**Kick-off: two-chamber plasma etch and deposition system**

University cleanrooms keep asking us for one machine that deposits insulating films and etches them. At present a wafer crosses the room between two tools and picks up moisture and dust. We want a combined RIE/PECVD system with one chamber for each process. We plan to build 20 a year.

**What it must do**
- Take 100 mm SEMI wafers, at least three per load.
- Deposit and then etch without the wafers meeting air. Neither chamber may see room air between batches.
- Deposit at 0.5 to 1.5 Torr with wafers at up to 300 °C. Etch at 10 to 60 mTorr, from a base pressure of 1e-5 mbar.
- Let the user follow etch depth during the run.
- Meter six process gases, with room for one more. Silane must never meet the etch gases in a pipe.
- Stop the RF, heat, gas or motion exposed when someone opens a cover by hand.

**Limits**
- 1.8 m wide, 1.3 m deep and 2.0 m high, so that it passes the usual double doors and fits one bay. 700 kg at most, without the site's pumps and chiller.
- Wafers are loaded standing, no higher than 1.2 m.

**What the site provides**
- 208 V three-phase, 30 A
- Air at 6 bar
- Nitrogen
- Water at 3 bar and 20 °C, up to 10 l/min
- Gas lines with 1/4 inch face seals
- Roughing pumps on KF25 and KF40 hoses
- A 110 mm exhaust duct drawing 340 m³/h

**Money and shop**
Build cost should stay under $200,000, with no more than $10,000 for dedicated tooling. We are a precision machine and sheet-metal shop with a vacuum assembly bay. Two fitters build each machine, with one 500 kg hoist.

---

**One lock between two chambers**

The wafers must go from one process to the other without air, and neither chamber may be vented between batches. Two complete tools in one cabinet, each with its own lock, fail the first demand and double the cost of lock, drive and pump. So I put one load lock between the two chambers: 406 + 66 + 330 + 66 + 406 = 1274 mm, with a slit valve in each 66 mm gap.

The tray has to reach 434 mm to either side. A straight push rod would have to enter through one chamber's outer wall and draw back 868 mm, and 1274 + 868 = 2142 mm breaks the 1.8 m limit. I choose a folding arm that turns about an axis midway between the chambers. It has two links of 217 mm, and the outer one turns back twice as far as the inner one turns, so the tray runs straight: 2 × 217 × sin 90° = 434 mm. The arm needs only one rotary shaft through the vacuum wall, in a bought ferrofluid seal.

Three wafers would meet the brief, but three touching 100 mm wafers leave a central hole of only 7.7 mm radius. Four on a 148 mm circle leave room for a 40 mm witness chip, which a laser on the etch lid can read for depth. That gives a 275 mm platen. It is a 6061 tray with a 0.8 mm hard-anodised cover, which places the wafers and takes the plasma's wear.

**Getting a hot tray through a 50 mm slit**

A polymer belt would outgas beside a tray fresh from the heater. I use a perforated 301 steel belt, 7 × 0.1 mm, on pinned pulleys of 28 and 14 teeth. Both spans run in tunnels in a cover under the crank, hidden from the platen. The crank head is slotted, so the belt goes on slack and is pulled to 70 N a span. One span goes slack at a side force on the platen of 140 × 16.7 / 217 = 11 N. Tray and fork weigh about 1 kg by my estimate, so only a start at 11 m/s² would reach it. That is enough for running, but not for a careless hand.

The platen grows 275 × 24.3e-6 × 330 = 2.2 mm at 350 °C, so the fork's pocket is 2.6 mm larger than the cold platen. The 290 mm fork has 5 mm each side in the 300 mm chamber slit, and the belt cover passes 2 mm above the floor of the lock's slit. Three alumina pins rise 25 mm and lift the platen 4 mm over the fork's top, so the fork can withdraw beneath it.

For the slit valves, a cylinder pushing the gate straight onto its seat would stand in the tray's path, unless it dropped with the gate. Mine stands below. It lifts a gate on an 8° wedge, and over the last 10 mm the wedge alone moves and presses the gate square on its seal. A 63 mm bore at 6 bar gives about 1.85 kN. I estimate that the seal needs 1.7 kN, which takes 1.25 kN from the cylinder with dry PEEK shoes. Air in a vented chamber pushes back with about 310 × 60 × 0.101 = 1.9 kN. The wedge holds this without air as long as friction on its two sliding faces exceeds tan 4° = 0.07; dry PEEK on aluminium gives about 0.3.

**Chambers, heat and RF**

Stainless chambers would resist the gases well, but weight decides. One body holds 406² × 200 − π/4 × 344² × 175 = 16.7 million mm³, about 45 kg in aluminium and 132 kg in steel. Two steel bodies would lift my 600 kg estimate to 774 kg. So the bodies are 6061, milled from billet. A pattern for castings would eat into the tooling money, and pores are a leak risk I don't want for 40 bodies a year.

The lock lid carries about 12 kN of air pressure. Taken as a simply supported plate, 286 × 400 mm and 16 mm thick over its relief, it sags about 0.2 mm. Lid hinges have slotted eyes, so vacuum can draw each lid down onto its O-ring.

The deposition pedestal has a 2 kW heater and is laid out for 350 °C. Its stem has a neck of 33 mm outside and 30 mm inside, 48 mm long. That conducts 148e-6 × 167 / 0.048 = 0.5 W/K, or about 170 W, toward the seals. 6061 loses its T6 temper at this heat, so I count only on annealed strength there. The pedestal is earthed and the showerhead above it is live, on an alumina isolator.

In the etch chamber the water-cooled lower electrode is live, with an earthed shield 2 mm off its rim.

**Pumps below, gases behind**

Etching with 50 sccm at 10 mTorr needs 50 × 0.0127 / 0.01 = 63 l/s, so that side gets a 260 l/s turbopump. Deposition with 300 sccm at 0.5 Torr needs only 7.6 l/s, or 27 m³/h. A roughing pump can draw that, but we must still ask the buyer for the speed of the site's. I save a second turbo there. The etch pump stack hangs under its chamber, from 880 mm down to about 440 mm above the floor, and the lock's rim stands at 1054 mm.

Gases stand in an exhausted box behind the chambers, 320 mm deep. There are eight stations, in two groups of four at 67 mm pitch, and six of them are fitted. Tubes are 316L, orbitally welded or face-sealed. Etch and deposition gases have separate headers, and the union between these has a blind gasket. The box leaks in through about 0.017 m², so 340 m³/h holds it about 48 Pa below the room. A switch trips at 25 Pa.

Water runs in four parallel loops, each with its own orifice and flow switch. The turbo and wall tubes share one in series. I estimate 8 l/min in all.

The electrical load is 2 × 1100 W for RF, 2000 W for heat, 480 W for the 24 V supply and about 325 W for computer, monitor and fan: 5 kW, without the 5 A service socket.

**Making twenty a year**

The frame is bought 40 mm slotted aluminium profile, sawn and bolted. It needs no welding jig, and panels and units screw into its slots. The doors, side panels and uprights are 1.5 mm 304, laser-cut and bent with open corners; the rear panels are flat 2 mm 5052. Most round vacuum parts are turned, and the two large insulators are fired and ground alumina. Gas valves, angle valves, the turbo's gate valve, gauges, flow controllers, generators, matches, motors and cylinders are bought.

Face seals between lock, valves and chambers would be hard to close inside the frame. The fitters therefore bolt the whole row together on the bench and lower it onto its legs in one lift, about 200 kg by my estimate, which the 500 kg hoist can take. The order is:
1. Frame, gas panel and power plate.
2. The vacuum row, then turbo stack and forelines.
3. Rear decks and lids, then a leak test.
4. Rack units, counter, uprights, utility panel, hoses and wiring.
5. Front doors and remaining panels, then proof of every interlock.

**Check against the brief**

- Wafers: met, four per load where three are asked.
- No air between processes or in the chambers between batches: met by the layout; gate leakage to be tested.
- Deposition at 300 °C, both pressure ranges and 1e-5 mbar base: to be tested. The turbo's splinter screen costs about a quarter of its speed.
- Etch depth: a laser reads the witness chip, not a product wafer; to be tested.
- Gases: met for the six fitted, missed for one more. Two stations are spare, and the roof has a plugged hole for the new gas line, so that nobody has to drill above the gas parts. But both spares are on the etch header, and the pilot manifold has no valves left for them. It must grow by the three valves of one station and their electric drive, which may take more room on the power plate. The ribbon from the interface board must grow too: 26 coils and 8 feeds take all its 34 ways. Silane is kept apart by the blind gasket.
- Covers: stop button, cabinet doors, gas box doors and chamber lids act through one safety relay; the lock lid cuts the shuttle and gates. To be proved on each machine. Lifts and gates halt where they are. No switch keeps the lock lid and the etch lid shut on a tray fresh from the heater, or the deposition lid on a hot pedestal, so I let the vacuum do it. The controls vent the deposition chamber only once the pedestal's thermocouple reads under 45 °C, and they vent nothing with a tray in it until the tray has been off the hot pedestal for a set time. A restart begins that time anew. The tray's wait has to be measured, and lengthens the batch.
- Size: met, 1606 mm over the side screws, 1153 mm from stop button to mains gland, 1776 mm high, against 1800, 1300 and 2000 mm.
- Mass: 600 kg estimated, to be weighed. If an uneven floor lifts one castor, two of the others carry about 300 kg each, over their 200 kg rating, so it may be rolled on level floor only. The castors must be changed for ones rated at least 700 / 2 = 350 kg each, which may stand taller and swing wider, so the levelling feet beside them must change too.
- Loading height: met, 1054 mm of the 1200 mm allowed.
- Electricity: met, about 18 A of the site's 30 A on the busiest phase, service socket included.
- Water: 8 l/min, to be tested.
- Exhaust: 48 Pa, to be tested.
- Build cost and tooling: not costed, so neither limit is shown. Before release we must price the bought units, the shop's parts and the fitters' hours against $200,000, and the tooling against $10,000. The shared lock, single turbo, billet chambers and bought profile serve them.

Some weak spots stay open. The forearm has no sensor of its own, so a broken belt isn't seen directly, and a gate could close on a stray fork. It needs a sensor that reads the fork's own position. I estimate the belt's life at 165,000 cycles. The 2 mm under the arm must survive its droop, which we have to work out from the arm's stiffness and bearing play before release, and measure on the first machine. A slit gate comes out only after the top RF generator is drawn from the rack.

The model that follows doesn't have the new castors, the seventh gas's pilot valves and the forearm's sensor yet, and we won't release it without all three.

design.py (build123d, millimetres) builds the pieces and their assembly, and ends with product, the parts list, where each made piece names the folder of its shop programs. Its other words: bodies: what moves as one, the first standing still; joins: how the copies of a body hold; joints: a tree, each at 0 in the pose drawn; stops: copies that meet at the end of a range; loops: pins that close a linkage; couples: gears, screws, belts and cables; followers: pushed along until they touch; springs: their two ends; cables: drawn only; order: each copy with the way it comes from, and how far; show: about six seconds of the product at work; yearly: how many are made in a year; spec: the ratings, loads, sizes and flows of such a product; drives: what moves each axis; tools: tool points with their payload; harnesses: wires and cables with their ends, holds and runs, cut to length. Part 1 of 11:

FILE: design.py
"""Dual-chamber plasma etch (right) and deposition (left) system with a shuttle load lock."""
from collections import defaultdict, namedtuple
from contextlib import contextmanager
from functools import cache
from itertools import accumulate, groupby, pairwise
from math import cos, radians, sin, sqrt, tan

from build123d import *


X, Y, Z, ORIGIN = Vector(1, 0, 0), Vector(0, 1, 0), Vector(0, 0, 1), Vector(0, 0, 0)
ADD, CUT = Mode.ADD, Mode.SUBTRACT
SIDES = (-1, 1)
SIDE_NAME = {-1: "left", 1: "right"}


def both(size):
    return -size / 2, size / 2


def radial(radius, angle, z=0):
    return Vector(radius * cos(radians(angle)), radius * sin(radians(angle)), z)


def circle_of(d, count, z=0, start=0):
    return [radial(d / 2, start + 360 * k / count, z) for k in range(count)]


def square_of(side, z=0):
    return [Vector(sx * side / 2, sy * side / 2, z) for sx in SIDES for sy in SIDES]


# ---- Screws and seals
PITCH = {3: 0.5, 4: 0.7, 5: 0.8, 6: 1, 8: 1.25, 10: 1.5, 12: 1.75, 16: 1.5, 19: 1, 22: 1.5, 29: 1.5, 32: 1.5, 40: 1.5, 9.73: 0.907, 14.29: 1.411, 15.88: 1.058, 16.66: 1.337}
CLEAR = {3: 3.4, 4: 4.5, 5: 5.5, 6: 6.6, 8: 9, 10: 11}
CAP_HEAD = {3: 5.5, 4: 7, 5: 8.5, 6: 10, 8: 13}  # ISO 4762
BUTTON_HEAD = {4: 7.6, 5: 9.5, 6: 10.5, 8: 14}  # ISO 7380
CAP_KEY, LOW_KEY = {3: 2.5, 4: 3, 5: 4, 6: 5, 8: 6}, {3: 2, 4: 2.5, 5: 3, 6: 4, 8: 5}
G_EIGHTH = 9.73  # pipe thread G1/8
CLINCH_HOLE = 6.4
LID_CORD, CORD, SMALL_CORD = 5.33, 3.53, 2.62
GROOVE = {LID_CORD: (7, 4), CORD: (4.8, 2.7), SMALL_CORD: (3.5, 2)}  # width, depth
DOVETAIL, DOVETAIL_DEEP, DOVETAIL_ANGLE, DOVETAIL_ENTRY = 6.35, 2.8, 60, 8  # keeps a 3.53 cord
DOWEL_D, DOWEL_LONG, PRESS, SLIP = 6, 20, 0.03, 0.03

# ---- Frame: centre lines of the 40 x 40 profile with 8 mm slots
PROFILE, SLOT_MOUTH, SLOT_LIP, SLOT_WIDE, SLOT_DEEP, CORE_BORE, CORE_TAP, ACCESS_HOLE = 40, 8.2, 4.5, 20, 12.2, 6.8, 20, 18.5
HALF = PROFILE / 2
WIDTH = 1600
SHEET_T, PANEL_T, PAN_DEEP = 1.5, 2, 20
POST_X, FRONT_Y, MID_Y, REAR_Y = 760, 42, 700, 980
BASE_Z, LOW_Z, DECK_Z, SILL_Z, HEAD_Z = 100, 478, 802, 1030, 1740
FOOT_Z, TOP_Z, BACK_Y, BAY_X = BASE_Z - HALF, HEAD_Z + HALF, REAR_Y + HALF, POST_X - HALF
CHAMBER_X, CENTRE_Y, MODULE_Z = 434, 348, 880  # axes of the chambers, and their undersides
LEG_SPAN, LEG_D = 342, 32
MULLION_X, OUTER_BEARER_X = CHAMBER_X - LEG_SPAN / 2, CHAMBER_X + LEG_SPAN / 2
BEARER_XS = (-OUTER_BEARER_X, -MULLION_X, MULLION_X, OUTER_BEARER_X)
REAR_MULLION_X = -221
SIDE_MIDDLE, BEARER_MIDDLE = (FRONT_Y + REAR_Y) / 2, (FRONT_Y + MID_Y) / 2
BLOCK_REACH, BLOCK_HALF = 22, 18  # panel block: its thread from the profile's face, its face from the slot
JOINT_SCREW, JOINT_FLANGE, JOINT_FLANGE_T = 20, 17.8, 1.5
CASTOR_YS, CASTOR_HIGH, CASTOR_PLATE_T = [SIDE_MIDDLE + y for y in both(562)], 68, 12
FOOT_HOLE, FOOT_OUT, CASTOR_SCREWS = 14, 85, (-45, 55)  # along the rail, outward from the castor
FLOOR_T, FLOOR_SCREWS = 3, [(s * OUTER_BEARER_X, y) for s in SIDES for y in both(520)]

# ---- Vacuum flanges
Flange = namedtuple("Flange", "outer recess tube bore leg")
KF = {25: Flange(40, 26.2, 28, 24, 50), 40: Flange(55, 41.2, 44.45, 40.45, 65)}  # ISO 2861
RING_WEB, WELD_FLANGE, KF_RIM = 3.9, 20, 3
ISO_D, ISO_T, ISO_RECESS, ISO_RECESS_DEEP, ISO_BORE, ISO_CIRCLE = 165, 12, 102, 4.5, 100, 145  # ISO-F100, ISO 1609
STUB_LONG, STUB_D, STUB_T, STUB_CIRCLE, PORT_SEAL = 36, 64, 8, 52, (29.82, SMALL_CORD)

# ---- Chambers: from the axis and the underside, the lock toward -x
CHAMBER, CHAMBER_HIGH, CHAMBER_EDGE, LID_T = 406, 200, 2, 48
BORE, FLOOR, STEM_HOLE, PUMP_PORT_DEEP, CHAMBER_SEAL = 344, 25, 50, 55, (354.97, LID_CORD)
SLIT_Z, SLIT_HIGH, SLIT_WIDE, CHAMBER_SLIT, SLIT_R, SLIT_END = 123, 50, 348, 300, 12, 80
VIEW_Z, VIEW_D, VIEW_RING, VIEW_RING_T, VIEW_CIRCLE = 143, 35, 72, 12, 58
WINDOW_D, WINDOW_T, FILTER_T, VIEW_SEAL = 46, 6, 2, (37.77, SMALL_CORD)
WALL_TUBE, WALL_TUBE_R, WALL_GROOVE = 6.35, 22, 6.26
WALL_TUBE_HALF = [(118, -20), (118, 66), (175, 66), (175, 184)]
UNION_SOCKET, UNION_LONG = 15, 40
PUMP_AT, LIFT_AT, GAUGE_AT, ROUGH_AT = Vector(66, 120), Vector(-105, 0), Vector(-108, -105), Vector(-80, 80)
HOUSING_BOLTS = [(77 * (k - 2.5), 190) for k in range(6)] + [(y, 25) for y in both(77 * 5)]
HOUSING_DOWELS = [(y, 62) for y in both(386)]
WALL_PORT_Z, WALL_PORT_BORE, WALL_PORT_DEEP = 38, 5, 42  # G1/8 in the rear wall, under the deck
WALL_PORTS = {-1: {"Vacuum switch": -35, "Purge valve": 45}, 1: {"Vacuum switch": -35, "Wide range gauge": 5, "Purge valve": 45}}
LID_HOLE, LID_SEAT, LID_SEAT_DEEP, TOP_CIRCLE, TOP_SEAL = 300, 350, 20, 336, (304.39, CORD)
LIFTING_HOLES, HANDLE_HOLES = [(x, -145, LID_T) for x in both(372)], both(104)
COLLAR_HIGH, COLLAR_WALL, COLLAR_FOOT, COLLAR_POSTS, POST_HIGH, POST_FLATS, POST_TIP = 92, 4, 6, circle_of(376, 3, 0, 30), 100, 13, 16

# ---- Electrodes
ELECTRODE_D, ELECTRODE_Z, PLATE_T, BASE_T, INSULATOR_T, SHIELD_T = 280, 115, 20, 8, 8, 6
BASE_SEAT = ELECTRODE_Z - PLATE_T - BASE_T
STEM_D, STEM_END, STEM_PORTS, HUB_D, HUB_SEAL, BUSH_T, NUT_T = 40, -40, both(20), 80, (66.27, CORD), 8, 12
CHANNEL, CHANNEL_R, HEATER_END, PROBE_LONG = 8, 105, STEM_END - BASE_SEAT - BASE_T - 10, 175
SHROUD_D, SHROUD_NECK, SHROUD_CUP, SHROUD_STEP, SHROUD_LONG, SHROUD_BORES = 50, 36, 12, 6, 38, (7.2, 9.4)  # bores for a cold end and for the thermocouple's hexagon
STEM_SPIGOT, STEM_BORE, STEM_DUCT, STEM_NOSE, STEM_THREAD_Z, NUT_FLATS = 36, 30, 7, 37.6, (-26, -4), 50
HUB_DOWELS, HUB_DOWEL_D, HUB_DOWEL_LONG = circle_of(57.5, 2, 0, 90), 4, 10
PEGS, PEG_D, PEG_SUNK, PEG_VENT = circle_of(250, 2, 0, 90), 8, 4, 2.5
PIN_D, SPIDER_Z, SPIDER_T, PIN_SOCKET = 5, 38, 6, 4
PIN_PLACES = [radial(72, 180), radial(88, 45), radial(88, -45)]  # clear of the fork as it swings out from under the lifted platen
RF_PIN_AT, RF_PIN_D, RF_PIN_LONG = Vector(0, -13), 8, 55
SHOWER_D, SHOWER_T, SHOWER_CIRCLE, SHOWER_PITCH, PLENUM_D, PLENUM_DEEP = 282, 6, 266, 13, 248, 12
SHOWER_HOLE, SIGHT_HOLE, SHOWER_RINGS, BLOCKER_T = 1, 14, 9, 8
SHOWER_Z = {"etch": 180, "deposition": 150}
ISOLATOR_T, LIVE_FLANGE, LIVE_FLANGE_T, CLAMP_RING_HIGH, RF_COVER_D, RF_COVER_T = 10, 322, 16, 35, 358, 4
TOP_Z_LID, WATER_R, WATER_ANGLES, COVER_T = LID_T + 6, 120, (-10, 10), 4
TOP_TURN, GAS_IN_AT, BLOCKER_SCREWS = {"etch": 47, "deposition": 282}, {"etch": radial(80, 75), "deposition": radial(38, 165)}, circle_of(104, 3)
CONNECTOR_HIGH, FITTING_HIGH, FEED_POST_D, FEED_POST_HIGH = {"etch": 30, "deposition": 46}, 24, 36, 62
DARK_SPACE, DARK_FLANGE, DARK_FLANGE_T, DARK_WALL, DARK_SCREWS = 2, 336, 5, 3, circle_of(324, 6)
SIGHT_TUBE_BORE, SIGHT_TUBE_LONG = 29, 2 * PLENUM_DEEP
SPIGOT_AT, SPIGOT_D, SPIGOT_HIGH, SPIGOT_FOOT, SPIGOT_SCREWS, RF_STUD_AT = radial(82, 84), 40, 82, 8, both(54), radial(72, 143)

# ---- Endpoint detector: along the stand from the chamber's axis
STAND_ANGLE, STAND_POST, STAND_FOOT_T, STAND_HIGH, STAGE_T, STAGE_GAP = 230, 102, 12, 56, 6, 8
STAND_CLAMP, STAND_SLIDE, STAND_SWING, STAND_SLOT = Vector(90, -38), 10, 6, 6.2  # the foot slides and swings under its thumb screw
POST_SCREWS = [Vector(6, -11), Vector(-6, 11)]  # from the post's middle
STAGE_END, STAGE_WIDE, STAGE_TAIL, STAGE_TILT, TILT_TURNS = 146, 72, 52, 1.6, 2
TILT_SCREWS, TILT_PITCH, TILT_SCREW_LONG, TILT_TIP_R = [Vector(70, -16), Vector(134, -16)], 0.5, 22, 2.5
STAGE_BALL, STAGE_BALL_D, BALL_SEAT, TILT_GROOVE = Vector(TILT_SCREWS[0].X, 24), 10, 6, (9, 3, 2)
STAGE_SPRING, STAGE_SPRING_SUNK = Vector(96, -6), 2.5
STAGE_SPRING_D, STAGE_SPRING_WIRE, STAGE_SPRING_COILS, STAGE_SPRING_LONG, STAGE_SPRING_FREE = 10.5, 1.4, 4, 13, 18.5  # 62 N
HEAD_X, HEAD_WIDE, HEAD_HIGH, HEAD_SCREWS = (-26, 58), 66, 150, [(x, y) for x in (-16, 46) for y in both(46)]

# ---- Lid hinges: y from the body's rear face, z from the lid's underside
Hinge = namedtuple("Hinge", "axis eye anchor bracket_x arm_x bolt_x bolts lid_t arm_t screws nose swing")
CHAMBER_HINGE = Hinge((72, 25), (26, -5), (26, -202), (171, 199), 150, 186, (-125, -65), LID_T, 20, (-36, -13), -62, 43)
LOCK_HINGE = Hinge((45, 8), (24, -8), (24, -183), (137, 162), 116, 150, (-100, -50), 19, 14, (-42, -20), -77, 42)
ARM_WIDE, KNUCKLE_R, STOP_PIN_D, STOP_REACH, HINGE_BUSH_D, HEEL = 20, 14, 8, 18, 12, 10
LID_FLOAT, HINGE_PIN_D, HINGE_PIN_SUNK, STRUT_PIN_D, STRUT_PIN_SUNK = 1.2, 10, 8, 8, 4
LID_SENSOR_AT, LUG_IN, LUG_ZS = (12, 17), 5, (-28, -18)  # x from the arm, z from its eye
LID_SWITCH_D, LID_SWITCH_LONG = 12, 30
STRUT_LONG, STRUT_TUBE, STRUT_END = 245, 122, 20

# ---- Bellows-sealed air cylinders (ISO 21287), z from the face that they hang on
Actuator = namedtuple("Actuator", "square length holes screw rod stud nose out bellows reach")
GATE_DRIVE = Actuator(75.5, 129, 56.5, 6, 16, 10, 8, 78, 38, 105)
LIFT_DRIVE = Actuator(54.5, 70, 38, 5, 12, 8, 7, 0, 50, SPIDER_Z)
LIFT_STROKE, ROD_D, ROD_BUSH, BELLOWS_D, BELLOWS_BORE, BELLOWS_FLANGE_T, ROD_COLLAR = 25, 16, (20, 16), 37, 19, 10, 6
POST_STUD, POST_TAP, ROD_TAP, ROD_FLATS, ROD_FLAT_HIGH = BELLOWS_FLANGE_T + 8, 17, 12, 32, 4

# ---- Load lock: from the shuttle's axis and the chambers' underside
LOCK_WIDE, LOCK_Y, LOCK_TOP = 330, (-CHAMBER / 2, 257), 174
LOCK_SKIRT, SKIRT_T, LOCK_UNDER, LOCK_FLOOR = 32, 16, 58, 85
POCKET_X, POCKET_Y, POCKET_R, LOCK_SLIT_Y, LOCK_SLIT_R, LOCK_SLIT_DEEP, LID_RELIEF = both(286), (-163, 237), 70, 22, 6, 40, 3
LOCK_SEAL = (both(304), (-172, 246), 79, LID_CORD)
SIDE_SEAL = ([LOCK_SLIT_Y + y for y in both(SLIT_WIDE + 18)], [SLIT_Z + z for z in both(SLIT_HIGH + 18)], SLIT_R + 9, CORD)
BUMPERS, LOCK_PUMP_AT, LOCK_GAUGE_AT = [(x, -185, LOCK_TOP) for x in both(172)], Vector(80, 183, LOCK_UNDER), Vector(-92, 40, LOCK_UNDER)
SKIRT_BOLTS = [(y, 44) for y in (-188, -80, 28, 136, 244)]
LOCK_BOLTS = [(y, z) for y in (-193, 222) for z in (100, 160)]  # through the slit housings, at both ends of the side seals
SENSOR_DISC, SENSOR_DISC_T, SENSOR_CIRCLE, SENSOR_SEAL = 136, 6, 118, (91.67, CORD)
PROBE_D, PROBE_Z, SENSOR_NECK, SENSOR_CAP, CAP_CIRCLE, PROBE_SEAL = 19, (-49, 62), 44, 50, 40, (18.72, SMALL_CORD)
VENT_AT, VENT_BLOCK, VENT_SCREWS, VENT_PORT = Vector(140, -172), (40, 56, 30), [(x, 21) for x in both(16)], Vector(-40, -156)

# ---- Slit valves: x from the lock's side face
HOUSING, HOUSING_EDGE = CHAMBER_X - CHAMBER / 2 - LOCK_WIDE / 2, 1
HOUSING_AT = LOCK_WIDE / 2 - CHAMBER_X  # the lock's side face, from the chamber's axis
GATE_ROOM, GATE_ROOM_LONG, GATE_ROOM_R, SEAT_ROOM_ZS = (15, 57), 350, 11, (76, 165)
SEAT_X, SEAT_LONG, SEAT_ZS, SEAT_R = 55, 340, (78, 163), 8
GATE_LONG, GATE_HIGH, GATE_ROD_X, GATE_PLAY = 332, 72, 26, 2
WEDGE_X, WEDGE_LEAN, WEDGE_LONG, WEDGE_HIGH, WEDGE_RUN, WEDGE_RESERVE = 36, 8, 270, 76, 10, 3
WEDGE_NOTCH, WEDGE_NOTCH_Z, PAD_YS = 146, 140, both(184)
GUIDES, GUIDE_D, GUIDE_LONG, GUIDE_PLAY, GUIDE_HEAD_ROOM = [(y, -12) for y in both(112)], 6, 10, 0.2, 11  # on the wedge's slope
GATE_STOP_XS, GATE_STOP_LONG, GATE_STOP_SUNK = (19, 50), 140, 3.5
GATE_SPRINGS, GATE_STOP_SCREWS = ([(x, y) for y in both(70)] for x in (24, 41))
GATE_SPRING_D, GATE_SPRING_WIRE, GATE_SPRING_LONG, GATE_SPRING_FREE, GATE_SPRING_COILS, GATE_SPRING_HOLE = 6.5, 0.8, 45, 75, 28, 7  # 14 N each with the gate open
GATE_TOP, WEDGE_BACK = SLIT_Z + GATE_HIGH / 2, GATE_ROOM[0] + GATE_PLAY
SHOE_YS, SHOE_LONG, SHOE_WIDE, SHOE_T, SHOE_SUNK, SHOE_LEAD, SHOE_VENT = both(240), 72, 20, 6, 4.1, 1, 3
GATE_SEAL = (both(CHAMBER_SLIT + 10), both(SLIT_HIGH + 10), SLIT_R + 5, CORD)
WALL_RELIEF, WALL_RELIEF_Z = 0.5, 17
CHAMBER_SIDE_SEAL = (both(GATE_ROOM_LONG + 14), (WALL_RELIEF_Z - 7, SEAT_ROOM_ZS[1] + 7), GATE_ROOM_R + 7, CORD)
BONNET_T, BONNET_LONG, BONNET_SCREWS = 20, 396, [(x, y) for x in (14, 52) for y in both(376)]
BONNET_XS, BONNET_SPIGOT = (-10, HOUSING), 5
BONNET_SEAL = ((GATE_ROOM[0] - 5, GATE_ROOM[1] + 4.5), both(GATE_ROOM_LONG + 10), GATE_ROOM_R + 5, SMALL_CORD)

# ---- Shuttle: two links of a half stroke each
LINK = CHAMBER_X / 2
PLATEN_D, PLATEN_T, PLATEN_FIELD, PLATEN_RIM = 275, 3.5, 266, 5.5  # for four SEMI M1 100 wafers
PLATEN_KEY, PLATEN_COVER_PLAY = 4, 0.5
WAFER_D, WAFER_CIRCLE, WAFER_TURN, WAFER_POCKET, WAFER_PLAY = 100, 148, 50, 0.8, 0.6
WAFER_FLAT_X = sqrt(WAFER_D ** 2 - 32.5 ** 2) / 2
PLATEN_PLAY, FORK_LEAD = 2.6, 2  # the platen comes off the pedestal 2.2 larger at 350 C
CHIP, CHIP_TURN = 40, 54
TWEEZER_NOTCH, NOTCH_CIRCLE, NOTCH_DEEP, NOTCH_R = (18, 15), 242, 1, 5
FORK_Z, FORK_T, FORK_D, LEDGE, LEDGE_T, FORK_WRAP = 127, 8, 290, 4, 2, 118
NECK = [(42, 137), (28, 156), (28, 162), (13, 178), (13, 190)]
CLAMP_WIDE, CLAMP_LONG, CLAMP_T, CLAMP_SCREWS = 26, 56, 9, [(x, LINK - 48) for x in both(14)]
CLAMP_TAIL, CLAMP_PINCH_Y, CRANK_TAIL, CRANK_PINCH_Y, CLAMP_SLIT, SLIT_SAW = 16, 9.5, 24, -14, 1, 100
CLAMP_SLIT_END = -20
PULLEY_Z, PULLEY_HIGH, BELT_PITCH, SUN_TEETH, ELBOW_TEETH = 101, 8, 7.5, 28, 14
BELT_WIDE, BELT_T, BELT_HOLE, BELT_HOLES, BELT_PIN_HIGH = 7, 0.1, 2, 79, 1.2
CRANK_Z, CRANK_HIGH, CRANK_WIDE, HUB_SHAFT, ELBOW_SHAFT = 109.5, 16, 26, 12, 10
CRANK_LAP, LAP_SCREWS, LAP_SLOT, LAP_SUNK, BELT_TAKE_UP = (133, 197), (145, 165, 185), 4.2, 4, 3  # the elbow slides so far each way
WING, WING_T = [(39, 6), (24, CRANK_LAP[1])], 3  # the crank's tapered edge
BELT_COVER_HIGH, BELT_COVER_THROAT, BELT_COVER_SCREWS, BELT_TUNNEL = 9.5, 37, (50, 120), (5, 8.5)
ELBOW_BEARING, ELBOW_BEARING_T, BEARING_SEAT, FLAT_DEEP = 19, 5, 18.99, 0.5  # 6800 in M7
SEAT_SHOULDER, SHOULDER_BORE = 1.5, 17
SUN_CIRCLE, SUN_SEAT, FEED_CIRCLE, FEED_LONG = 44, 22, 58, 75
MOTOR_POSTS, MOTOR_DROP, MOTOR_PLATE_T, MOTOR_HOLES, MOTOR_POST_STUD, MOTOR_POST_TAP = 80, 152, 6, 31, 10, 12
SHUTTLE_MOTOR_LONG, THROTTLE_MOTOR_LONG, ENCODER_LONG = 98, 62, 14
FLAG_Z, FLAG_REACH, FLAG_T, FLAG_BORE, SENSOR_ANGLES = -140, 36, 3, 8 + SLIP, (0, 90, 180)

# ---- Pumping
THROTTLE_T, THROTTLE_PAD, THROTTLE_SHAFT, VANE_D, VANE_T, VANE_SEAT, VANE_SCREWS = 40, 90, 10, 99.7, 2, 100, both(50)  # shut, it passes about 1 l/s
SHAFT_GROOVE, SHAFT_HUB, SHAFT_SOCKET = [THROTTLE_PAD - 15 + y for y in both(2.4)], (THROTTLE_PAD + 0.5, THROTTLE_PAD + 24), (5 + SLIP, 18)
SHAFT_BORE_DEEP, MOUNT_LONG, MOUNT_SCREWS = THROTTLE_PAD + ISO_BORE / 2 + 12, 32, both(54)
SPOOL_LONG, REDUCER_NECK, GATE_VALVE_T, GATE_VALVE_STROKE, TURBO_LONG, TURBO_PORT_Z = 110, 30, 70, 110, 200, 136
SPOOL_Z = -THROTTLE_T - 2 * RING_WEB
GATE_VALVE_Z = SPOOL_Z - SPOOL_LONG - RING_WEB
TURBO_Z = GATE_VALVE_Z - GATE_VALVE_T - RING_WEB
TURBO_PORT = PUMP_AT.X - ROUGH_AT.X - KF[25].leg - RING_WEB
FORELINE_DROP_Y, FORELINE_Z, FORELINE_END_Y, FORELINE_BEND, FLANGE_ROOM = 880, 250, 1030, {25: 56, 40: 90}, 1.5
FORELINES = [(25, LOCK_PUMP_AT.X), (25, CHAMBER_X + ROUGH_AT.X), (40, -CHAMBER_X - PUMP_AT.X)]
FLEX_LONG, SCREEN_PITCH, SCREEN_WIRE = 100, 5, 0.8
PIPE_BRACKET, PIPE_BRACKET_T, PIPE_BRACKET_SCREWS, U_BOLT, U_BOLT_OUT = (54, 26, 170), 3, (20, 44), 6, 14

# ---- Gas panel
GAS_TUBE, GAS_WALL, GAS_BORE, SEAL_THREAD, GLAND_LONG, GASKET_T = 6.35, 0.9, 4.6, 14.29, 28, 0.7  # face seal 1/4
FITTING_LEG, VALVE_LEG, GAS_AXIS, VALVE_SCREWS = 15, 22, 12.7, ((9, 11), (-9, -11))
MFC_VALVE_AT, MFC_VALVE_STEM, MFC_VALVE_NUT, MFC_VALVE_BASE = Vector(0, 84, 42), 12, 24, (both(34), (GAS_AXIS, GAS_AXIS + 3), (29, 55))
MFC_VALVE_SCREWS = [MFC_VALVE_AT + (x, 0, z) for x in both(28) for z in both(20)]
DIAL_D, DIAL_Z, DIAL_TICKS, DIAL_SWEEP = 56, 13, 26, 270
MFC_LONG, MFC_SCREWS = 124, ((9, 34.5), (-9, -34.5))  # MFC foot
RAIL_Y, VALVE_RAIL_HIGH, MFC_RAIL_HIGH, RAIL_LIP = MID_Y + HALF + PANEL_T, 62, 136, 36
GAS_Y = RAIL_Y + GAS_AXIS
STATION_PITCH = 67
STATIONS = [618 - STATION_PITCH * k for k in range(4)] + [324 - STATION_PITCH * k for k in range(4)]
OUTLET_XS = (STATIONS[0] + STATION_PITCH, STATIONS[-1] - STATION_PITCH)
MFC_Z, LOW_VALVE_Z, BYPASS_Z, BYPASS_Y, INLET_Y = 1420, 1118, 1200, 935, 870
MFC_END = MFC_LONG / 2 + GASKET_T + GLAND_LONG
VALVE_Z = MFC_Z + MFC_END + 2 * FITTING_LEG + VALVE_LEG
VALVE_STUB, DOWN_UNION_Z, LINK_TUBE = 12, 1262, BYPASS_Z - FITTING_LEG - LOW_VALVE_Z - VALVE_LEG
STICK_TOP = VALVE_Z + VALVE_LEG + VALVE_STUB + GLAND_LONG
HEADER_Z = STICK_TOP + GASKET_T + GLAND_LONG + 3 * FITTING_LEG
HEADER_UNION_X, TAKE_OFF = STATIONS[4] + FITTING_LEG + GLAND_LONG, Vector(OUTLET_XS[1], GAS_Y + 3 * FITTING_LEG + GLAND_LONG, HEADER_Z)
LONG_GLAND = STATIONS[3] - FITTING_LEG - HEADER_UNION_X - GASKET_T
GAS_EXITS = [(OUTLET_XS[0], GAS_Y), (-65, 860)]  # the etch and deposition lines, through the gas box's floor
INLET_Z, OUTLET_Z = LOW_VALVE_Z - VALVE_LEG - FITTING_LEG, LOW_VALVE_Z - VALVE_LEG - GLAND_LONG
CLIP_AT, CLIP_WIDE, CLIP_T, CLIP_GAP, CLIP_SPACER = (13, -14), 12, 1.5, 0.4, 8  # its screw, from the inlet tube and the lower rail's middle
GUARD_TIE_AT = (-100, 900)
CABLE_SLOT, SOCKET_AT, SOCKET_SCREWS = ((-215, -150), (745, 940)), (-440, 900), both(108)

# ---- Doors, counter and panels
SEAM_X, SEAM_GAP = -241, 4
DOOR_Z, DOOR_HIGH, DOOR_DEEP, WIDE_DOOR, NARROW_DOOR = 81, 694, 18, 557, 517
PIVOT_IN, PIVOT_D, PIVOT_T, PIVOT_SCREWS = 9, 6, 5, (68, 94)
DOOR_SWING = {"left door": 203, "middle door": 102, "right door": 203}
PULL_SPAN, PULL_D, PULL_OUT, PULL_BEND, PULL_TAP, PULL_IN, PULL_Z = 101.6, 8, 34, 12, 9, 10, 691
CATCH_IN, CATCH_HIGH, STRIKE_Z = 80, 22, 762
COUNTER_Z, APRON_Y = 940, -80
APRON = [(144, 920), (144, COUNTER_Z), (-60, COUNTER_Z), (APRON_Y, 926), (APRON_Y, 830), (0, 783), (21, 783)]
RIB_XS, RIB_SCREW = (-710, -340, -200, 320, 690), 16
STOP_X, START_X, BUTTON_Z, BUTTON_HOLE = 738, 654, 877, 22.3
UPRIGHT_Y, UPRIGHT_Z = 660, 1100
UPRIGHT_SCREW_ZS, STRIP_SCREW_XS, STRIP_WIDE, STRIP_T = (1170, 1385, 1712), (-285, -203), 110, 6
STRIP_FIXINGS = list(zip(STRIP_SCREW_XS, (HEAD_Z, SILL_Z)))
CORNER_PLATE_T = 3
STIFFENER_AT, STIFFENER, STIFFENER_T, STIFFENER_HOLES = Vector(-636, UPRIGHT_Y + SHEET_T, 1418), (76, 594), 3, [(-12, 0, 50 + 180 * k) for k in (-1, 0, 1)]
SIDE_SCREW_ZS, GAS_SIDE_SCREW_ZS, GAS_SIDE_Z = (160, 720), (900, 1640), 783
DECK_Y = (145, MID_Y - HALF)
DECK_SCREW_SPAN, DECK_SCREW_Z, SKIRT_SCREW_SPAN = 129, 926, 400
UPSTAND_TOP, REAR_DECK_SCREWS, FILLER_SCREWS = 1046, both(220), ((676, SILL_Z), (POST_X, 980))
HOSE_SLOT = ((60, 125), (237, 312))  # in the rear decks, from the chamber's axis
REAR_PANEL_ZS, UTILITY_SCREW_XS = (534, 972), (-560, 560)
EXHAUST_D, EXHAUST_Y, ROOF_SCREW_XS = 110, 815, (-520, 520)
SPARE_ENTRY = (STATIONS[1] - STATION_PITCH / 2, 942)  # plugged, for a seventh gas
GAS_ENTRY_D, GAS_ENTRIES = 25, [(x - STATION_PITCH / 2, 942) for x in STATIONS[2:]] + [(OUTLET_XS[1] + STATION_PITCH / 2, 900)]  # the site's lines come down between the sticks
EXHAUST_SWITCH_AT, EXHAUST_SWITCH_D, EXHAUST_SWITCH_HIGH = (0, 922), 56, 40
GAS_DOOR_X, GAS_DOOR_GAP, GAS_HINGE_ZS, LATCH_X, LATCH_Z = (HALF + 2, BAY_X - 2), 3, (1170, 1600), 46, 1410
GAS_HINGE_OUT, GAS_HINGE_HOLES = 5, both(28)
# The box draws air through its floor slot and its doors' slots; with what the seals leave, 0.017 m2: 25 Pa at 245 m3/h, 48 Pa at the site's 340
AIR_SLOT, AIR_SLOTS = (40, 6), [(-120 - 60 * k, 50) for k in range(8)]  # from a door's lower hinge corner
FOAM_WIDE, FOAM_IN, DOOR_SEAL_WIDE, DOOR_SEAL_T, DOOR_SEAL_LAP, FLOOR_UPSTAND_Z = 12, 1, 10, 6, 0.3, 1116
LATCH_PLATE_T, LATCH_HOLES_X, DOOR_SENSOR_THREAD = 3, 30, (12, 1)
LATCH_PLATE_LONG, LATCH_PLATE_WIDE, LATCH_PLATE_ZS = 128, 46, {1: (1255, 1640), -1: (1187, 1571)}

# ---- Monitor and keyboard
HOOD_WIDE, HOOD_Y = 384, 420
HOOD = [(UPRIGHT_Y, 1735), (UPRIGHT_Y, 1776), (HOOD_Y + 22, 1776), (HOOD_Y, 1752), (HOOD_Y, 1414), (HOOD_Y - 10, 1380), (UPRIGHT_Y, 1325), (UPRIGHT_Y, 1362)]
HOOD_SCREWS = [(x, z) for x in both(300) for z in (1349, 1746)]
SCREEN, BEZEL, SCREEN_Z, KEY_SLOT, KEY_SLOT_Z = (338, 270), (354, 292), 1592, (220, 10), 1434
MONITOR_DEEP, VESA, SCREEN_LAP, SCREEN_ROOM = 48, 100, 4, 1.5
KEYBOARD, KEYBOARD_Y, KEYBOARD_FRONT, KEYBOARD_SLOPE, KEY_PITCH = (450, 200), -88, 16, 6.5, 18.6

# ---- Electrics and services
RACK_WIDE, RACK_HOLES, RACK_U, RACK_Z, RACK_Y, RACK_T = 482.6, 465, 44.45, 140, FRONT_Y + HALF, 3  # rack 19
RACK_UNITS = [("Computer", 0, 4), ("RF generator", 4, 3), ("RF generator", 7, 3)]
RACK_STRIP_T, RACK_STRIP_ZS = 5, (190, 550)
MATCH_X, MATCH_Y, MATCH_HIGH, MATCH_WELL = (-48, 122), (-188, 35), 150, STEM_END - RF_PIN_LONG + 12
MATCH_SCREWS = [Vector(-57, -40), Vector(-57, -170), Vector(131, -40), Vector(131, -170)]
HEAD_MATCH_AT, FEED_X, FEED_Z, FEED_WELL = Vector(-320, MID_Y + HALF, 946), -333, 872, 15  # behind the deposition chamber's hose slot
HEAD_MATCH_SCREWS = [Vector(HEAD_MATCH_AT.Z - z, at.Y) for z in (DECK_Z, SILL_Z) for at in MATCH_SCREWS[:2]]
GLAND_D, GLAND_AT, BULKHEAD_D, BULKHEADS = 32, (235, 220), 16, [(0, 180), (-60, 180)]  # mains; air and nitrogen
MAIN_SWITCH_AT, MAIN_SWITCH, MAIN_SWITCH_SCREWS = (GLAND_AT[0], 330), (64, 76, 62), 48
DRIP_ROOF_XS, DRIP_ROOF, DRIP_ROOF_SCREWS = (-215, 283), [(0, 14), (0, -14), (112, -30)], (-150, 230)  # from the deck rail's rear slot
NITROGEN_X, NITROGEN_BLOCK, NITROGEN_SCREWS = 10, (76, 24, 20), both(48)
WATER_XS, WATER_Z, MANIFOLD, MANIFOLD_SCREWS, WATER_INLET, WATER_PORTS = (560, 640), 250, (50, 160, 30), both(36), 16.66, (-45, -77, -109, -141)
WATER_FITTINGS = ("Water fitting", "Water fitting", "Wall hose fitting", "Water fitting")
RETURN_RISE, FLOW_SWITCH_Z, ORIFICE_Z, ORIFICES = 26, 20, 12, (2.5, 2.5, 6, 2.5)  # they hold each electrode's loop to 27% of the flow, and leave the walls 20%
WATER_INLETS = list(zip(WATER_XS, (WATER_Z - RETURN_RISE, WATER_Z)))  # return, supply
FAN_X, FAN_CUTOUT, FAN_FRAME, FAN_D, FAN_DEEP = -270, 223, 252, 190, 110
CHAMBER_EARTH, FRAME_EARTH, PANEL_EARTH, LUG_T = Vector(66, -70), Vector(190, MID_Y, BASE_Z + HALF), (170, 160), 1
POWER_Y, POWER_Z, POWER_HIGH, POWER_T, POWER_SCREWS = MID_Y + HALF, 525, 480, 3, [(s * MULLION_X, z) for s in SIDES for z in both(440)]
DIN_LONG, DIN_HIGH, DIN_ZS, DIN_SCREWS = 420, 7.5, (139, -45), both(400)  # the plate as seen from the rear, about its middle
DUCT_ZS, DUCT_WIDE, DUCT_HIGH, DUCT_WALL, FINGER_PITCH = (225, 53), 25, 60, 1.5, 12.5
Device = namedtuple("Device", "wide high deep shoulder poles")
DEVICES = {"Main breaker": Device(53.4, 85, 68, 44, 3), "Branch breaker": Device(35.6, 85, 68, 44, 2), "Contactor": Device(45, 85, 97, 70, 5),
           "Safety relay": Device(45, 90, 115, 70, 8), "Circuit protector": Device(45, 90, 115, 70, 6), "Terminal row": Device(124, 48, 42, 36, 20),
           "Power supply": Device(86, 110, 125, 70, 5), "Controller": Device(110, 100, 75, 60, 28), "Rail end clamp": Device(9.5, 45, 28, 28, 0)}
DIN_ROWS = [{"Q0": "Main breaker", "Q1": "Branch breaker", "Q2": "Branch breaker", "Q3": "Branch breaker", "K1": "Contactor", "K2": "Contactor", "K3": "Safety relay", "F1": "Circuit protector"},
            {"X1": "Terminal row", "G1": "Power supply", "A1": "Controller"}]
# Groups of poles: device, top (1) or bottom (-1), first pole, count
POLES = {"Q0 in": ("Q0", 1, 1, 3), "Q0 out": ("Q0", -1, 1, 3), **{f"{tag} {side}": (tag, s, 1, 2) for tag in ("Q1", "Q2", "Q3") for side, s in (("in", -1), ("out", 1))},
         **{f"{tag} {side}": (tag, s, first, 2) for tag in ("K1", "K2") for side, s, first in (("in", 1, 1), ("out", -1, 1), ("coil", -1, 4), ("mirror", 1, 4))},
         "K3 guards": ("K3", 1, 1, 6), "K3 drives": ("K3", 1, 7, 2), "K3 RF": ("K3", -1, 1, 2), "K3 heater": ("K3", -1, 3, 2), "K3 supply": ("K3", -1, 5, 2), "K3 demand": ("K3", -1, 7, 2),
         "F1 board": ("F1", 1, 1, 2), "F1 turbo": ("F1", 1, 5, 2), "F1 in": ("F1", -1, 1, 2), "F1 controller": ("F1", -1, 3, 2), "F1 relay": ("F1", -1, 5, 2),
         "X1 RF": ("X1", 1, 1, 2), "X1 heat": ("X1", 1, 7, 2), "X1 control": ("X1", 1, 10, 2), "X1 supply": ("X1", 1, 13, 3), "X1 neutral": ("X1", 1, 17, 1), "X1 earth": ("X1", 1, 3, 1),
         "X1 etch": ("X1", -1, 1, 3), "X1 deposition": ("X1", -1, 4, 3), "X1 relay": ("X1", -1, 7, 1), "X1 heater": ("X1", -1, 8, 2), "X1 fan": ("X1", -1, 19, 2),
         "X1 computer": ("X1", -1, 10, 3), "X1 monitor": ("X1", -1, 13, 3), "X1 socket": ("X1", -1, 16, 3), "G1 in": ("G1", 1, 1, 3), "G1 out": ("G1", 1, 4, 2),
         "A1 supply": ("A1", 1, 1, 2), "A1 demand": ("A1", 1, 4, 2), "A1 relay": ("A1", -1, 1, 2), "A1 turbo": ("A1", -1, 4, 3),
         **{f"A1 water {k + 1}": ("A1", -1, 8 + 3 * k, 3) for k in range(len(WATER_PORTS))}, "A1 thermocouple": ("A1", -1, 21, 2), "A1 bus": ("A1", -1, 24, 3)}
UNIT_FOOT = 3.5  # under the screws of the heater relay and the pilot manifold
RELAY_AT, RELAY_SCREWS, RELAY_HIGH, RELAY_POLES = (-150, -195), both(47.6), 23, [(x, y) for y in both(34) for x in both(26)]
EARTH_AT, PLATE_BUSH_AT, SMALL_BUSH, LARGE_BUSH = (-200, -125), (182, -140), 22, 44
KEYBOARD_BUSH, MONITOR_BUSH = Vector(120, 126, COUNTER_Z), Vector(-130, UPRIGHT_Y, 1510)
SIGNAL_X, SIGNAL_ZS, AIR_X, AIR_ZS, TIE_SLOT, TIE_BRIDGE, TIE_BASE_HIGH = 180, (720, 645, 555), 224, (350, 435, 520, 605, 690), (4, 8), 8, 5  # looms on the plate's front
SUPPLY_X = -235  # the 24 V loom on its back
PLATE_TIES = {"mains": (GLAND_AT[0], 410), "supply top": (SUPPLY_X, 650), "supply middle": (SUPPLY_X, 560), "supply foot": (SUPPLY_X, 460), "supply tail": (SUPPLY_X, 325)}
FLOOR_TIES = {"etch RF": (330, 600, 90), "etch match": (670, 450, 0), "turbo": (490, 560, 0)}
PILOT_Z, PILOT_SCREWS, PILOT_PITCH, PILOT_DEEP, PILOT_PORT_ZS, PILOT_HOSE = 328, both(304), 12, 70, (10, 22), 4
PILOTS = [*(f"gas valve {k + 1}" for k in range(12)), "deposition gate", "deposition lift", "deposition pump", "air",
          "lock pump", "roughing", "backing", "gate valve", "etch lift", "etch gate", "vent"]  # from the left; the air comes in between them
DUCT_D, DUCT_RIB, DUCT_RIB_PITCH = SPIGOT_D + 4, 3, 8
BLOWER_X, DUCT_Y, BLOWER_HIGH, UNIT_SCREWS, AMPLIFIER_X = -40, 637, 90, both(56), -60

# ---- Interface board, on the power plate's front
BOARD, BOARD_T, BOARD_Z, BOARD_SCREWS, STANDOFF_HIGH, STANDOFF_HOLE = 240, 2, 560, [(x, y) for x in both(164) for y in (-88, 0, 88)], 12, 5.4
XH_PITCH, XH_GAP, BOARD_REST_AT = 2.5, 5, (0, -102)
WINDINGS, ENCODER = ["{}_A1", "{}_A2", "{}_B1", "{}_B2"], ["+5V", "GND", "{}_CLOCK_A", "{}_CLOCK_B", "{}_DATA_A", "{}_DATA_B"]  # SSI on two RS-422 pairs
PORT_NETS = {"motor": WINDINGS, "encoder": ENCODER, "gauge": ["+24VA", "GND", "{}_P", "GND"], "reeds": ["+24VA", "{}_IN", "{}_OUT"],
             "sensor": ["+24VA", "GND", "{}_ON"], "flow": ["+24VB", "GND", "{}_SET", "{}_FLOW", "GND"], "fan": ["+24VB", "GND"],
             "valve": ["+24VV", "{}_COIL"], "lid": ["+24VD", "+24VL", "+24VA", "{}_ON"]}
# JST XH sockets down the left (-1) and right (1) edge, and along the top (0) from the left
BOARD_EDGES = {-1: {"deposition encoder": "encoder", "deposition throttle": "motor", "shuttle": "motor", "deposition gauge": "gauge", "deposition pirani": "gauge", "lock pirani": "gauge",
                    "deposition lift": "reeds", "deposition gate": "reeds", "shuttle left": "sensor", "deposition lid": "sensor", "deposition purge": "valve"},
               1: {"etch encoder": "encoder", "etch throttle": "motor", "etch gauge": "gauge", "etch pirani": "gauge", "foreline pirani": "gauge", "etch lift": "reeds", "etch gate": "reeds", "gate valve": "reeds",
                   "shuttle right": "sensor", "shuttle home": "sensor", "etch lid": "sensor", "etch purge": "valve"},
               0: {"lock lid": "lid", "wafer": "sensor", "blower": "fan", **{f"gas {k + 1}": "flow" for k in range(len(STATIONS))}, "atmosphere": "sensor"}}
BOARD_PORTS = {name: kind for edge in BOARD_EDGES.values() for name, kind in edge.items()}
TWO_COILS = ("deposition gate", "deposition lift", "etch lift", "etch gate")  # closed centre: without power a gate or lift halts where it is
COILS = [valve for valve in PILOTS if valve != "air" for _ in range(1 + (valve in TWO_COILS))]
SOLENOIDS = {f"Y{k + 1}": "+24VL" if valve.endswith(" gate") else "+24VV" for k, valve in enumerate(COILS)}  # with the rail that feeds each
BOARD_FOOT = {"supply": (-96, ["+24V", "GND", "+24VP", "+24VS"]), "bus": (-58, ["BUS_A", "BUS_B", "GND"]), "pilots": (0, [*SOLENOIDS, *["+24VV"] * 6, *["+24VL"] * 2])}  # x and nets
BOARD_REFS = {name: f"J{k + 1}" for k, name in enumerate([*BOARD_FOOT, *BOARD_PORTS])}

# ---- Sockets and leads of bought units
Socket = namedtuple("Socket", "kind at out row", defaults=[None])
SHELL_HIGH, N_JACK, N_JACK_LONG, N_PLUG_LONG, N_THREAD = 4, 15.88, 18, 28, 9
POWER_JACK, POWER_PLUG_LONG = 29, 42  # 7-16
SHELLS = {"D-sub 9": (20, 11), "D-sub 15": (28, 11), "RJ45": (16, 14), "USB-A": (15, 8), "HDMI": (17, 8), "C13": (30, 22),
          "IDC 34": (51, 9), "M8 3": (8,), "M8 4": (8,), "M12 5": (12,), "M12 8": (12,), "M12 power": (12,)}


# ======== Features and records
AL, AL_SHEET, AL_PROFILE = "aluminium 6061-T6", "aluminium 5052-H32", "aluminium 6063-T6"
SS303, SS304, SS304L, SS316L, SS420 = (f"stainless steel {grade}" for grade in ("303", "304", "304L", "316L", "420"))
ALUMINA, HARD_ANODISED, CERAMIC_WHITE, PANEL_GREY = "ceramic Al2O3", "#77787a anodised", "#f0ece2 plastic", "#c4c6c6 paint"
PIECES, SHAPES = {}, {}

def name_of(function):
    words = [w.upper() if w.startswith(("kf", "iso1")) or w in ("rf", "din") else w for w in function.__name__.split("_")[1:]]
    return words[0][0].upper() + " ".join(words)[1:]


def made(material, finish=None, **more):
    """Enters a make_ function's piece in the parts list as made in the shop."""
    def enter(function):
        PIECES[name_of(function)] = {"folder": function.__name__[5:], "material": material, "finish": finish or material.split()[0], **more}
        return SHAPES.setdefault(name_of(function), cache(function))
    return enter


def bought(sold_as, material=None, finish=None, grams=None, **more):
    """Enters a make_ function's piece in the parts list as bought."""
    def enter(function):
        entry = {"bought": sold_as, "material": material, "finish": finish, "grams": grams, **more}
        PIECES[name_of(function)] = {key: value for key, value in entry.items() if value}
        return SHAPES.setdefault(name_of(function), cache(function))
    return enter


def thread(male, d, start, along, length, pitch=None):
    return {"male": male, "d": d, "pitch": pitch or PITCH[d], "from": list(Vector(start)), "to": list(Vector(start) + along * length)}


def tapped(d, depth, points, out):
    return [thread(False, d, point, -out, depth) for point in points]


def spot(at, z=Z, x=None):
    """The place at a point whose own z (and x) lie along the given ways."""
    return Plane(at, x_dir=x, z_dir=z).location


def level(z):
    return Plane.XY.offset(z)


def across(x):
    """The plane at x with coordinates (y, z), looking to +x."""
    return Plane.YZ.offset(x)


def facing(y):
    """The plane at y with coordinates (x, z), looking to -y."""
    return Plane.XZ.offset(-y)


def corners(us, vs, radius=0):
    return [(u, v, radius) for u, v in ((us[0], vs[0]), (us[1], vs[0]), (us[1], vs[1]), (us[0], vs[1]))]


def outline(points):
    """A sketch through points (u, v) or (u, v, corner radius)."""
    with BuildSketch() as sketch:
        Polygon(*[tuple(point[:2]) for point in points], align=None)
        for u, v, radius in (point for point in points if len(point) > 2 and point[2]):
            fillet(sketch.vertices().sort_by_distance((u, v, 0))[0], radius)
    return sketch.sketch


def slab(plane, points, depth, mode=ADD):
    extrude(plane * outline(points), depth, dir=plane.z_dir, mode=mode)


def turned(profile, place=Location(), mode=ADD):
    """Revolves a profile of (radius, z) about the z of a place."""
    revolve(place * (Plane.XZ * outline(profile)), Axis.Z.located(place), mode=mode)


def block(xs, ys, zs, mode=ADD):
    with Locations((min(xs), min(ys), min(zs))):
        Box(*(abs(b - a) for a, b in (xs, ys, zs)), align=Align.MIN, mode=mode)


def boss(d, length, points=(ORIGIN,), along=Z, mode=ADD):
    with Locations(*[spot(point, along) for point in points]):
        Cylinder(d / 2, length, align=(Align.CENTER, Align.CENTER, Align.MIN), mode=mode)


def ring(outer, inner, zs, at=ORIGIN, mode=ADD):
    turned(corners((inner / 2, outer / 2), zs), Location(at), mode)


def hexagon(flats, zs, mode=ADD):
    slab(level(zs[0]), [tuple(point)[:2] for point in circle_of(flats / cos(radians(30)), 6)], zs[1] - zs[0], mode)


def drill(d, depth, points=(ORIGIN,), out=Z):
    """Holes from points of a face that looks along out."""
    boss(d, depth, points, -out, CUT)


def core_of(d, pitch=None):
    return round(d - (pitch or PITCH[d]), 1)


def tap(d, depth, points, out=Z):
    """Blind threads, drilled two pitches deeper."""
    drill(core_of(d), depth + 2 * PITCH[d], points, out)
    drill(d, depth, points, out)


def counterbore(d, depth, sunk, points, out=Z):
    drill(CLEAR[d], depth, points, out)
    drill(CAP_HEAD[d] + 1, sunk, points, out)


def countersink(d, depth, points, out=Z):
    for point in points:
        turned([(0, 0), (1.12 * d, 0), (CLEAR[d] / 2, CLEAR[d] / 2 - 1.12 * d), (CLEAR[d] / 2, -depth), (0, -depth)], spot(point, out), CUT)


def upright_slots(plane, points, long, wide, depth):
    with BuildSketch(plane) as slots:
        with Locations(*points):
            SlotOverall(long, wide, rotation=90)
    extrude(slots.sketch, depth, mode=CUT)


def stud(d, z, length):
    """The profile of a threaded end from its shoulder at z, with a relief; a negative length points down."""
    root, relief = d / 2 - 0.8 * PITCH[d], z + 2 * PITCH[d] * length / abs(length)
    return [(root, z), (root, relief), (d / 2, relief), (d / 2, z + length), (0, z + length)]


def round_inside(sketch, radius):
    """Gives the hollow corners of a sketch's outer rim the radius that a cutter leaves."""
    face = sketch.face()
    fillet([corner for corner in face.outer_wire().vertices() if sum(face.is_inside(Vector(corner) + at) for at in circle_of(0.2, 36, 0, 1)) > 19], radius)


def seal_groove(seal, z, out=1, at=ORIGIN):
    """The groove for a round O-ring (bore, cord) in the face at z that looks up (1) or down (-1)."""
    width, depth = GROOVE[seal[1]]
    ring(sum(seal) + width, sum(seal) - width, (z - out * depth, z), at, CUT)


def loop_groove(plane, loop):
    """The groove for an O-ring laid round a rounded rectangle (us, vs, radius, cord) in the face on plane."""
    width, depth = GROOVE[loop[3]]
    extrude(plane * (outline(loop_edge(loop, width / 2)) - outline(loop_edge(loop, -width / 2))), depth, dir=-plane.z_dir, mode=CUT)


def loop_edge(loop, grow):
    (u0, u1), (v0, v1), radius, _ = loop
    return corners((u0 - grow, u1 + grow), (v0 - grow, v1 + grow), radius + grow)


def route(points, radius, close=False):
    with BuildLine(mode=Mode.PRIVATE) as line:
        FilletPolyline(*points, radius=radius, close=close)
    return line.wire()


def pipe(path, d, bore=0):
    with BuildSketch(Plane(path @ 0, z_dir=path % 0)) as section:
        Circle(d / 2)
        if bore:
            Circle(bore / 2, mode=CUT)
    sweep(section.sketch, path)


def inset(path, t):
    """The path moved t to its left."""
    points = [Vector(*point) for point in path]
    normals = [Z.cross(b - a).normalized() for a, b in zip(points, points[1:])]
    return [tuple(p + (m + n) * (t / (1 + m.dot(n))))[:2] for p, m, n in zip(points, normals[:1] + normals, normals + normals[-1:])]


def bends(path, left, right):
    """The path with one radius at its left turns and another at its right turns."""
    points = [Vector(*point) for point in path]
    return [path[0], *((b.X, b.Y, left if (b - a).cross(c - b).Z > 0 else right) for a, b, c in zip(points, points[1:], points[2:])), path[-1]]


def folded(plane, path, t, length):
    """Sheet that lies left of a path, bent at an inside radius of one thickness."""
    slab(plane, bends(path, 2 * t, t) + bends(inset(path, t), t, 2 * t)[::-1], length)


def pan(width, height, depth, t):
    """A panel with its face on y = 0, x and z from 0, and four flanges toward +y with open corners."""
    relief = 2 * t + 0.5
    folded(level(relief), [(0, depth), (0, 0), (width, 0), (width, depth)], t, height - 2 * relief)
    folded(across(relief), [(depth, height), (0, height), (0, 0), (depth, 0)], t, width - 2 * relief)


def sockets(*table):
    """The shells of a bought unit's sockets."""
    for socket in (socket for socket in table if socket.kind in SHELLS):
        for wall, mode in ((0, ADD), (2, CUT)):
            size = [side - wall for side in SHELLS[socket.kind]]
            if size[1:]:
                slab(Plane(socket.at, x_dir=socket.row, z_dir=socket.out), corners(*map(both, size), 1), SHELL_HIGH, mode)
            else:
                boss(*size, SHELL_HIGH, [socket.at], socket.out, mode)


def tie_slots(plane, points, depth):
    """A bridge between two slots at each point; a point's third number turns it."""
    with BuildSketch(plane) as slots:
        with Locations(*[Location((u, v), turn) for u, v, turn in points]), GridLocations(TIE_BRIDGE + TIE_SLOT[0], 0, 2, 1):
            RectangleRounded(*TIE_SLOT, 1)
    extrude(slots.sketch, depth, mode=CUT)


def push_in(port, length):
    """A fitting for a pilot hose, from its mouth back."""
    boss(10, length, [port.at], -port.out)
    drill(PILOT_HOSE, 8, [port.at], port.out)


# ======== Standard parts
@cache
def make_cap_screw(d, length):
    with BuildPart() as screw:
        turned([(0, -length), (d / 2, -length), (d / 2, 0), (CAP_HEAD[d] / 2, 0), (CAP_HEAD[d] / 2, d), (0, d)])
        hexagon(CAP_KEY[d], (0.45 * d, d), CUT)
    return screw.part


@cache
def make_button_screw(d, length):
    rim, high = BUTTON_HEAD[d] / 2, 0.55 * d
    with BuildPart() as screw:
        turned([(0, -length), (d / 2, -length), (d / 2, 0), (rim, 0), (rim, 0.15 * high), (0.8 * rim, 0.6 * high), (0.48 * rim, high), (0, high)])
        hexagon(LOW_KEY[d], (0.4 * high, high), CUT)
    return screw.part


@cache
def make_flat_screw(d, length):
    with BuildPart() as screw:
        turned([(0, -length), (d / 2, -length), (d / 2, -0.62 * d), (1.12 * d, 0), (0, 0)])
        hexagon(LOW_KEY[d], (-0.4 * d, 0), CUT)
    return screw.part


def vented(screw, length):
    """Drilled through, so that its blind hole is pumped out."""
    with BuildPart() as drilled:
        add(screw)
        drill(1.2, 2 * length, [Z * -length], -Z)
    return drilled.part


def vented_screw(kind, d, length):
    return bought(f"vented {kind} screw M{d} x {length} for vacuum", SS304, "stainless", threads=[thread(True, d, Z * -length, Z, length - 0.7 * d)])


@vented_screw("socket cap", 4, 12)
def make_pulley_post_screw():
    return vented(make_cap_screw(4, 12), 12)


@vented_screw("countersunk", 4, 12)
def make_showerhead_screw():
    return vented(make_flat_screw(4, 12), 12)


@vented_screw("countersunk", 4, 16)
def make_blocker_screw():
    return vented(make_flat_screw(4, 16), 16)


@vented_screw("countersunk", 6, 16)
def make_spider_screw():
    return vented(make_flat_screw(6, 16), 16)


@vented_screw("socket cap", 6, 65)
def make_wedge_screw():
    return vented(make_cap_screw(6, 65), 65)


@vented_screw("socket cap", 3, 10)
def make_gate_stop_screw():
    return vented(make_cap_screw(3, 10), 10)


@bought(f"ISO2338 {DOWEL_D}x{DOWEL_LONG}", SS303, "stainless")
def make_housing_dowel():
    with BuildPart() as pin:
        boss(DOWEL_D, DOWEL_LONG)
    return pin.part


@cache
def make_set_screw(d, length):
    with BuildPart() as screw:
        boss(d, length, along=-Z)
        hexagon(d / 2, (-d / 2, 0), CUT)
    return screw.part


@cache
def make_o_ring(bore, cord):
    with BuildPart() as seal:
        Torus((bore + cord) / 2, cord / 2)
    return seal.part


def loop_seal(loop, depth=None):
    us, vs, radius, cord = loop
    with BuildPart() as seal:
        pipe(route([(u, v, cord / 2 - (depth or GROOVE[cord][1])) for u, v, _ in corners(us, vs)], radius, True), cord)
    return seal.part


def sleeve(outer, inner, length):
    with BuildPart() as tube:
        ring(outer, inner, (0, length))
    return tube.part


@bought("CLINCH M5")
def make_clinch_nut():
    with BuildPart() as nut:
        ring(8.7, 5, (0, 2))
        ring(CLINCH_HOLE, 5, (-0.9, 0))
    return nut.part


# ======== Frame
def profile_outline():
    lip, floor = HALF - SLOT_LIP, HALF - SLOT_DEEP
    flank = [(HALF, SLOT_MOUTH / 2), (lip, SLOT_MOUTH / 2), (lip, SLOT_WIDE / 2), (SLOT_WIDE / 2 + 3, SLOT_WIDE / 2), (floor, floor - 3)]
    quarter = [(u, -v, 0) for u, v in flank] + [(u, v, 0) for u, v in flank[::-1]] + [(HALF, HALF, 4)]
    return [(c * u - s * v, s * u + c * v, r) for c, s in ((1, 0), (0, 1), (-1, 0), (0, -1)) for u, v, r in quarter]
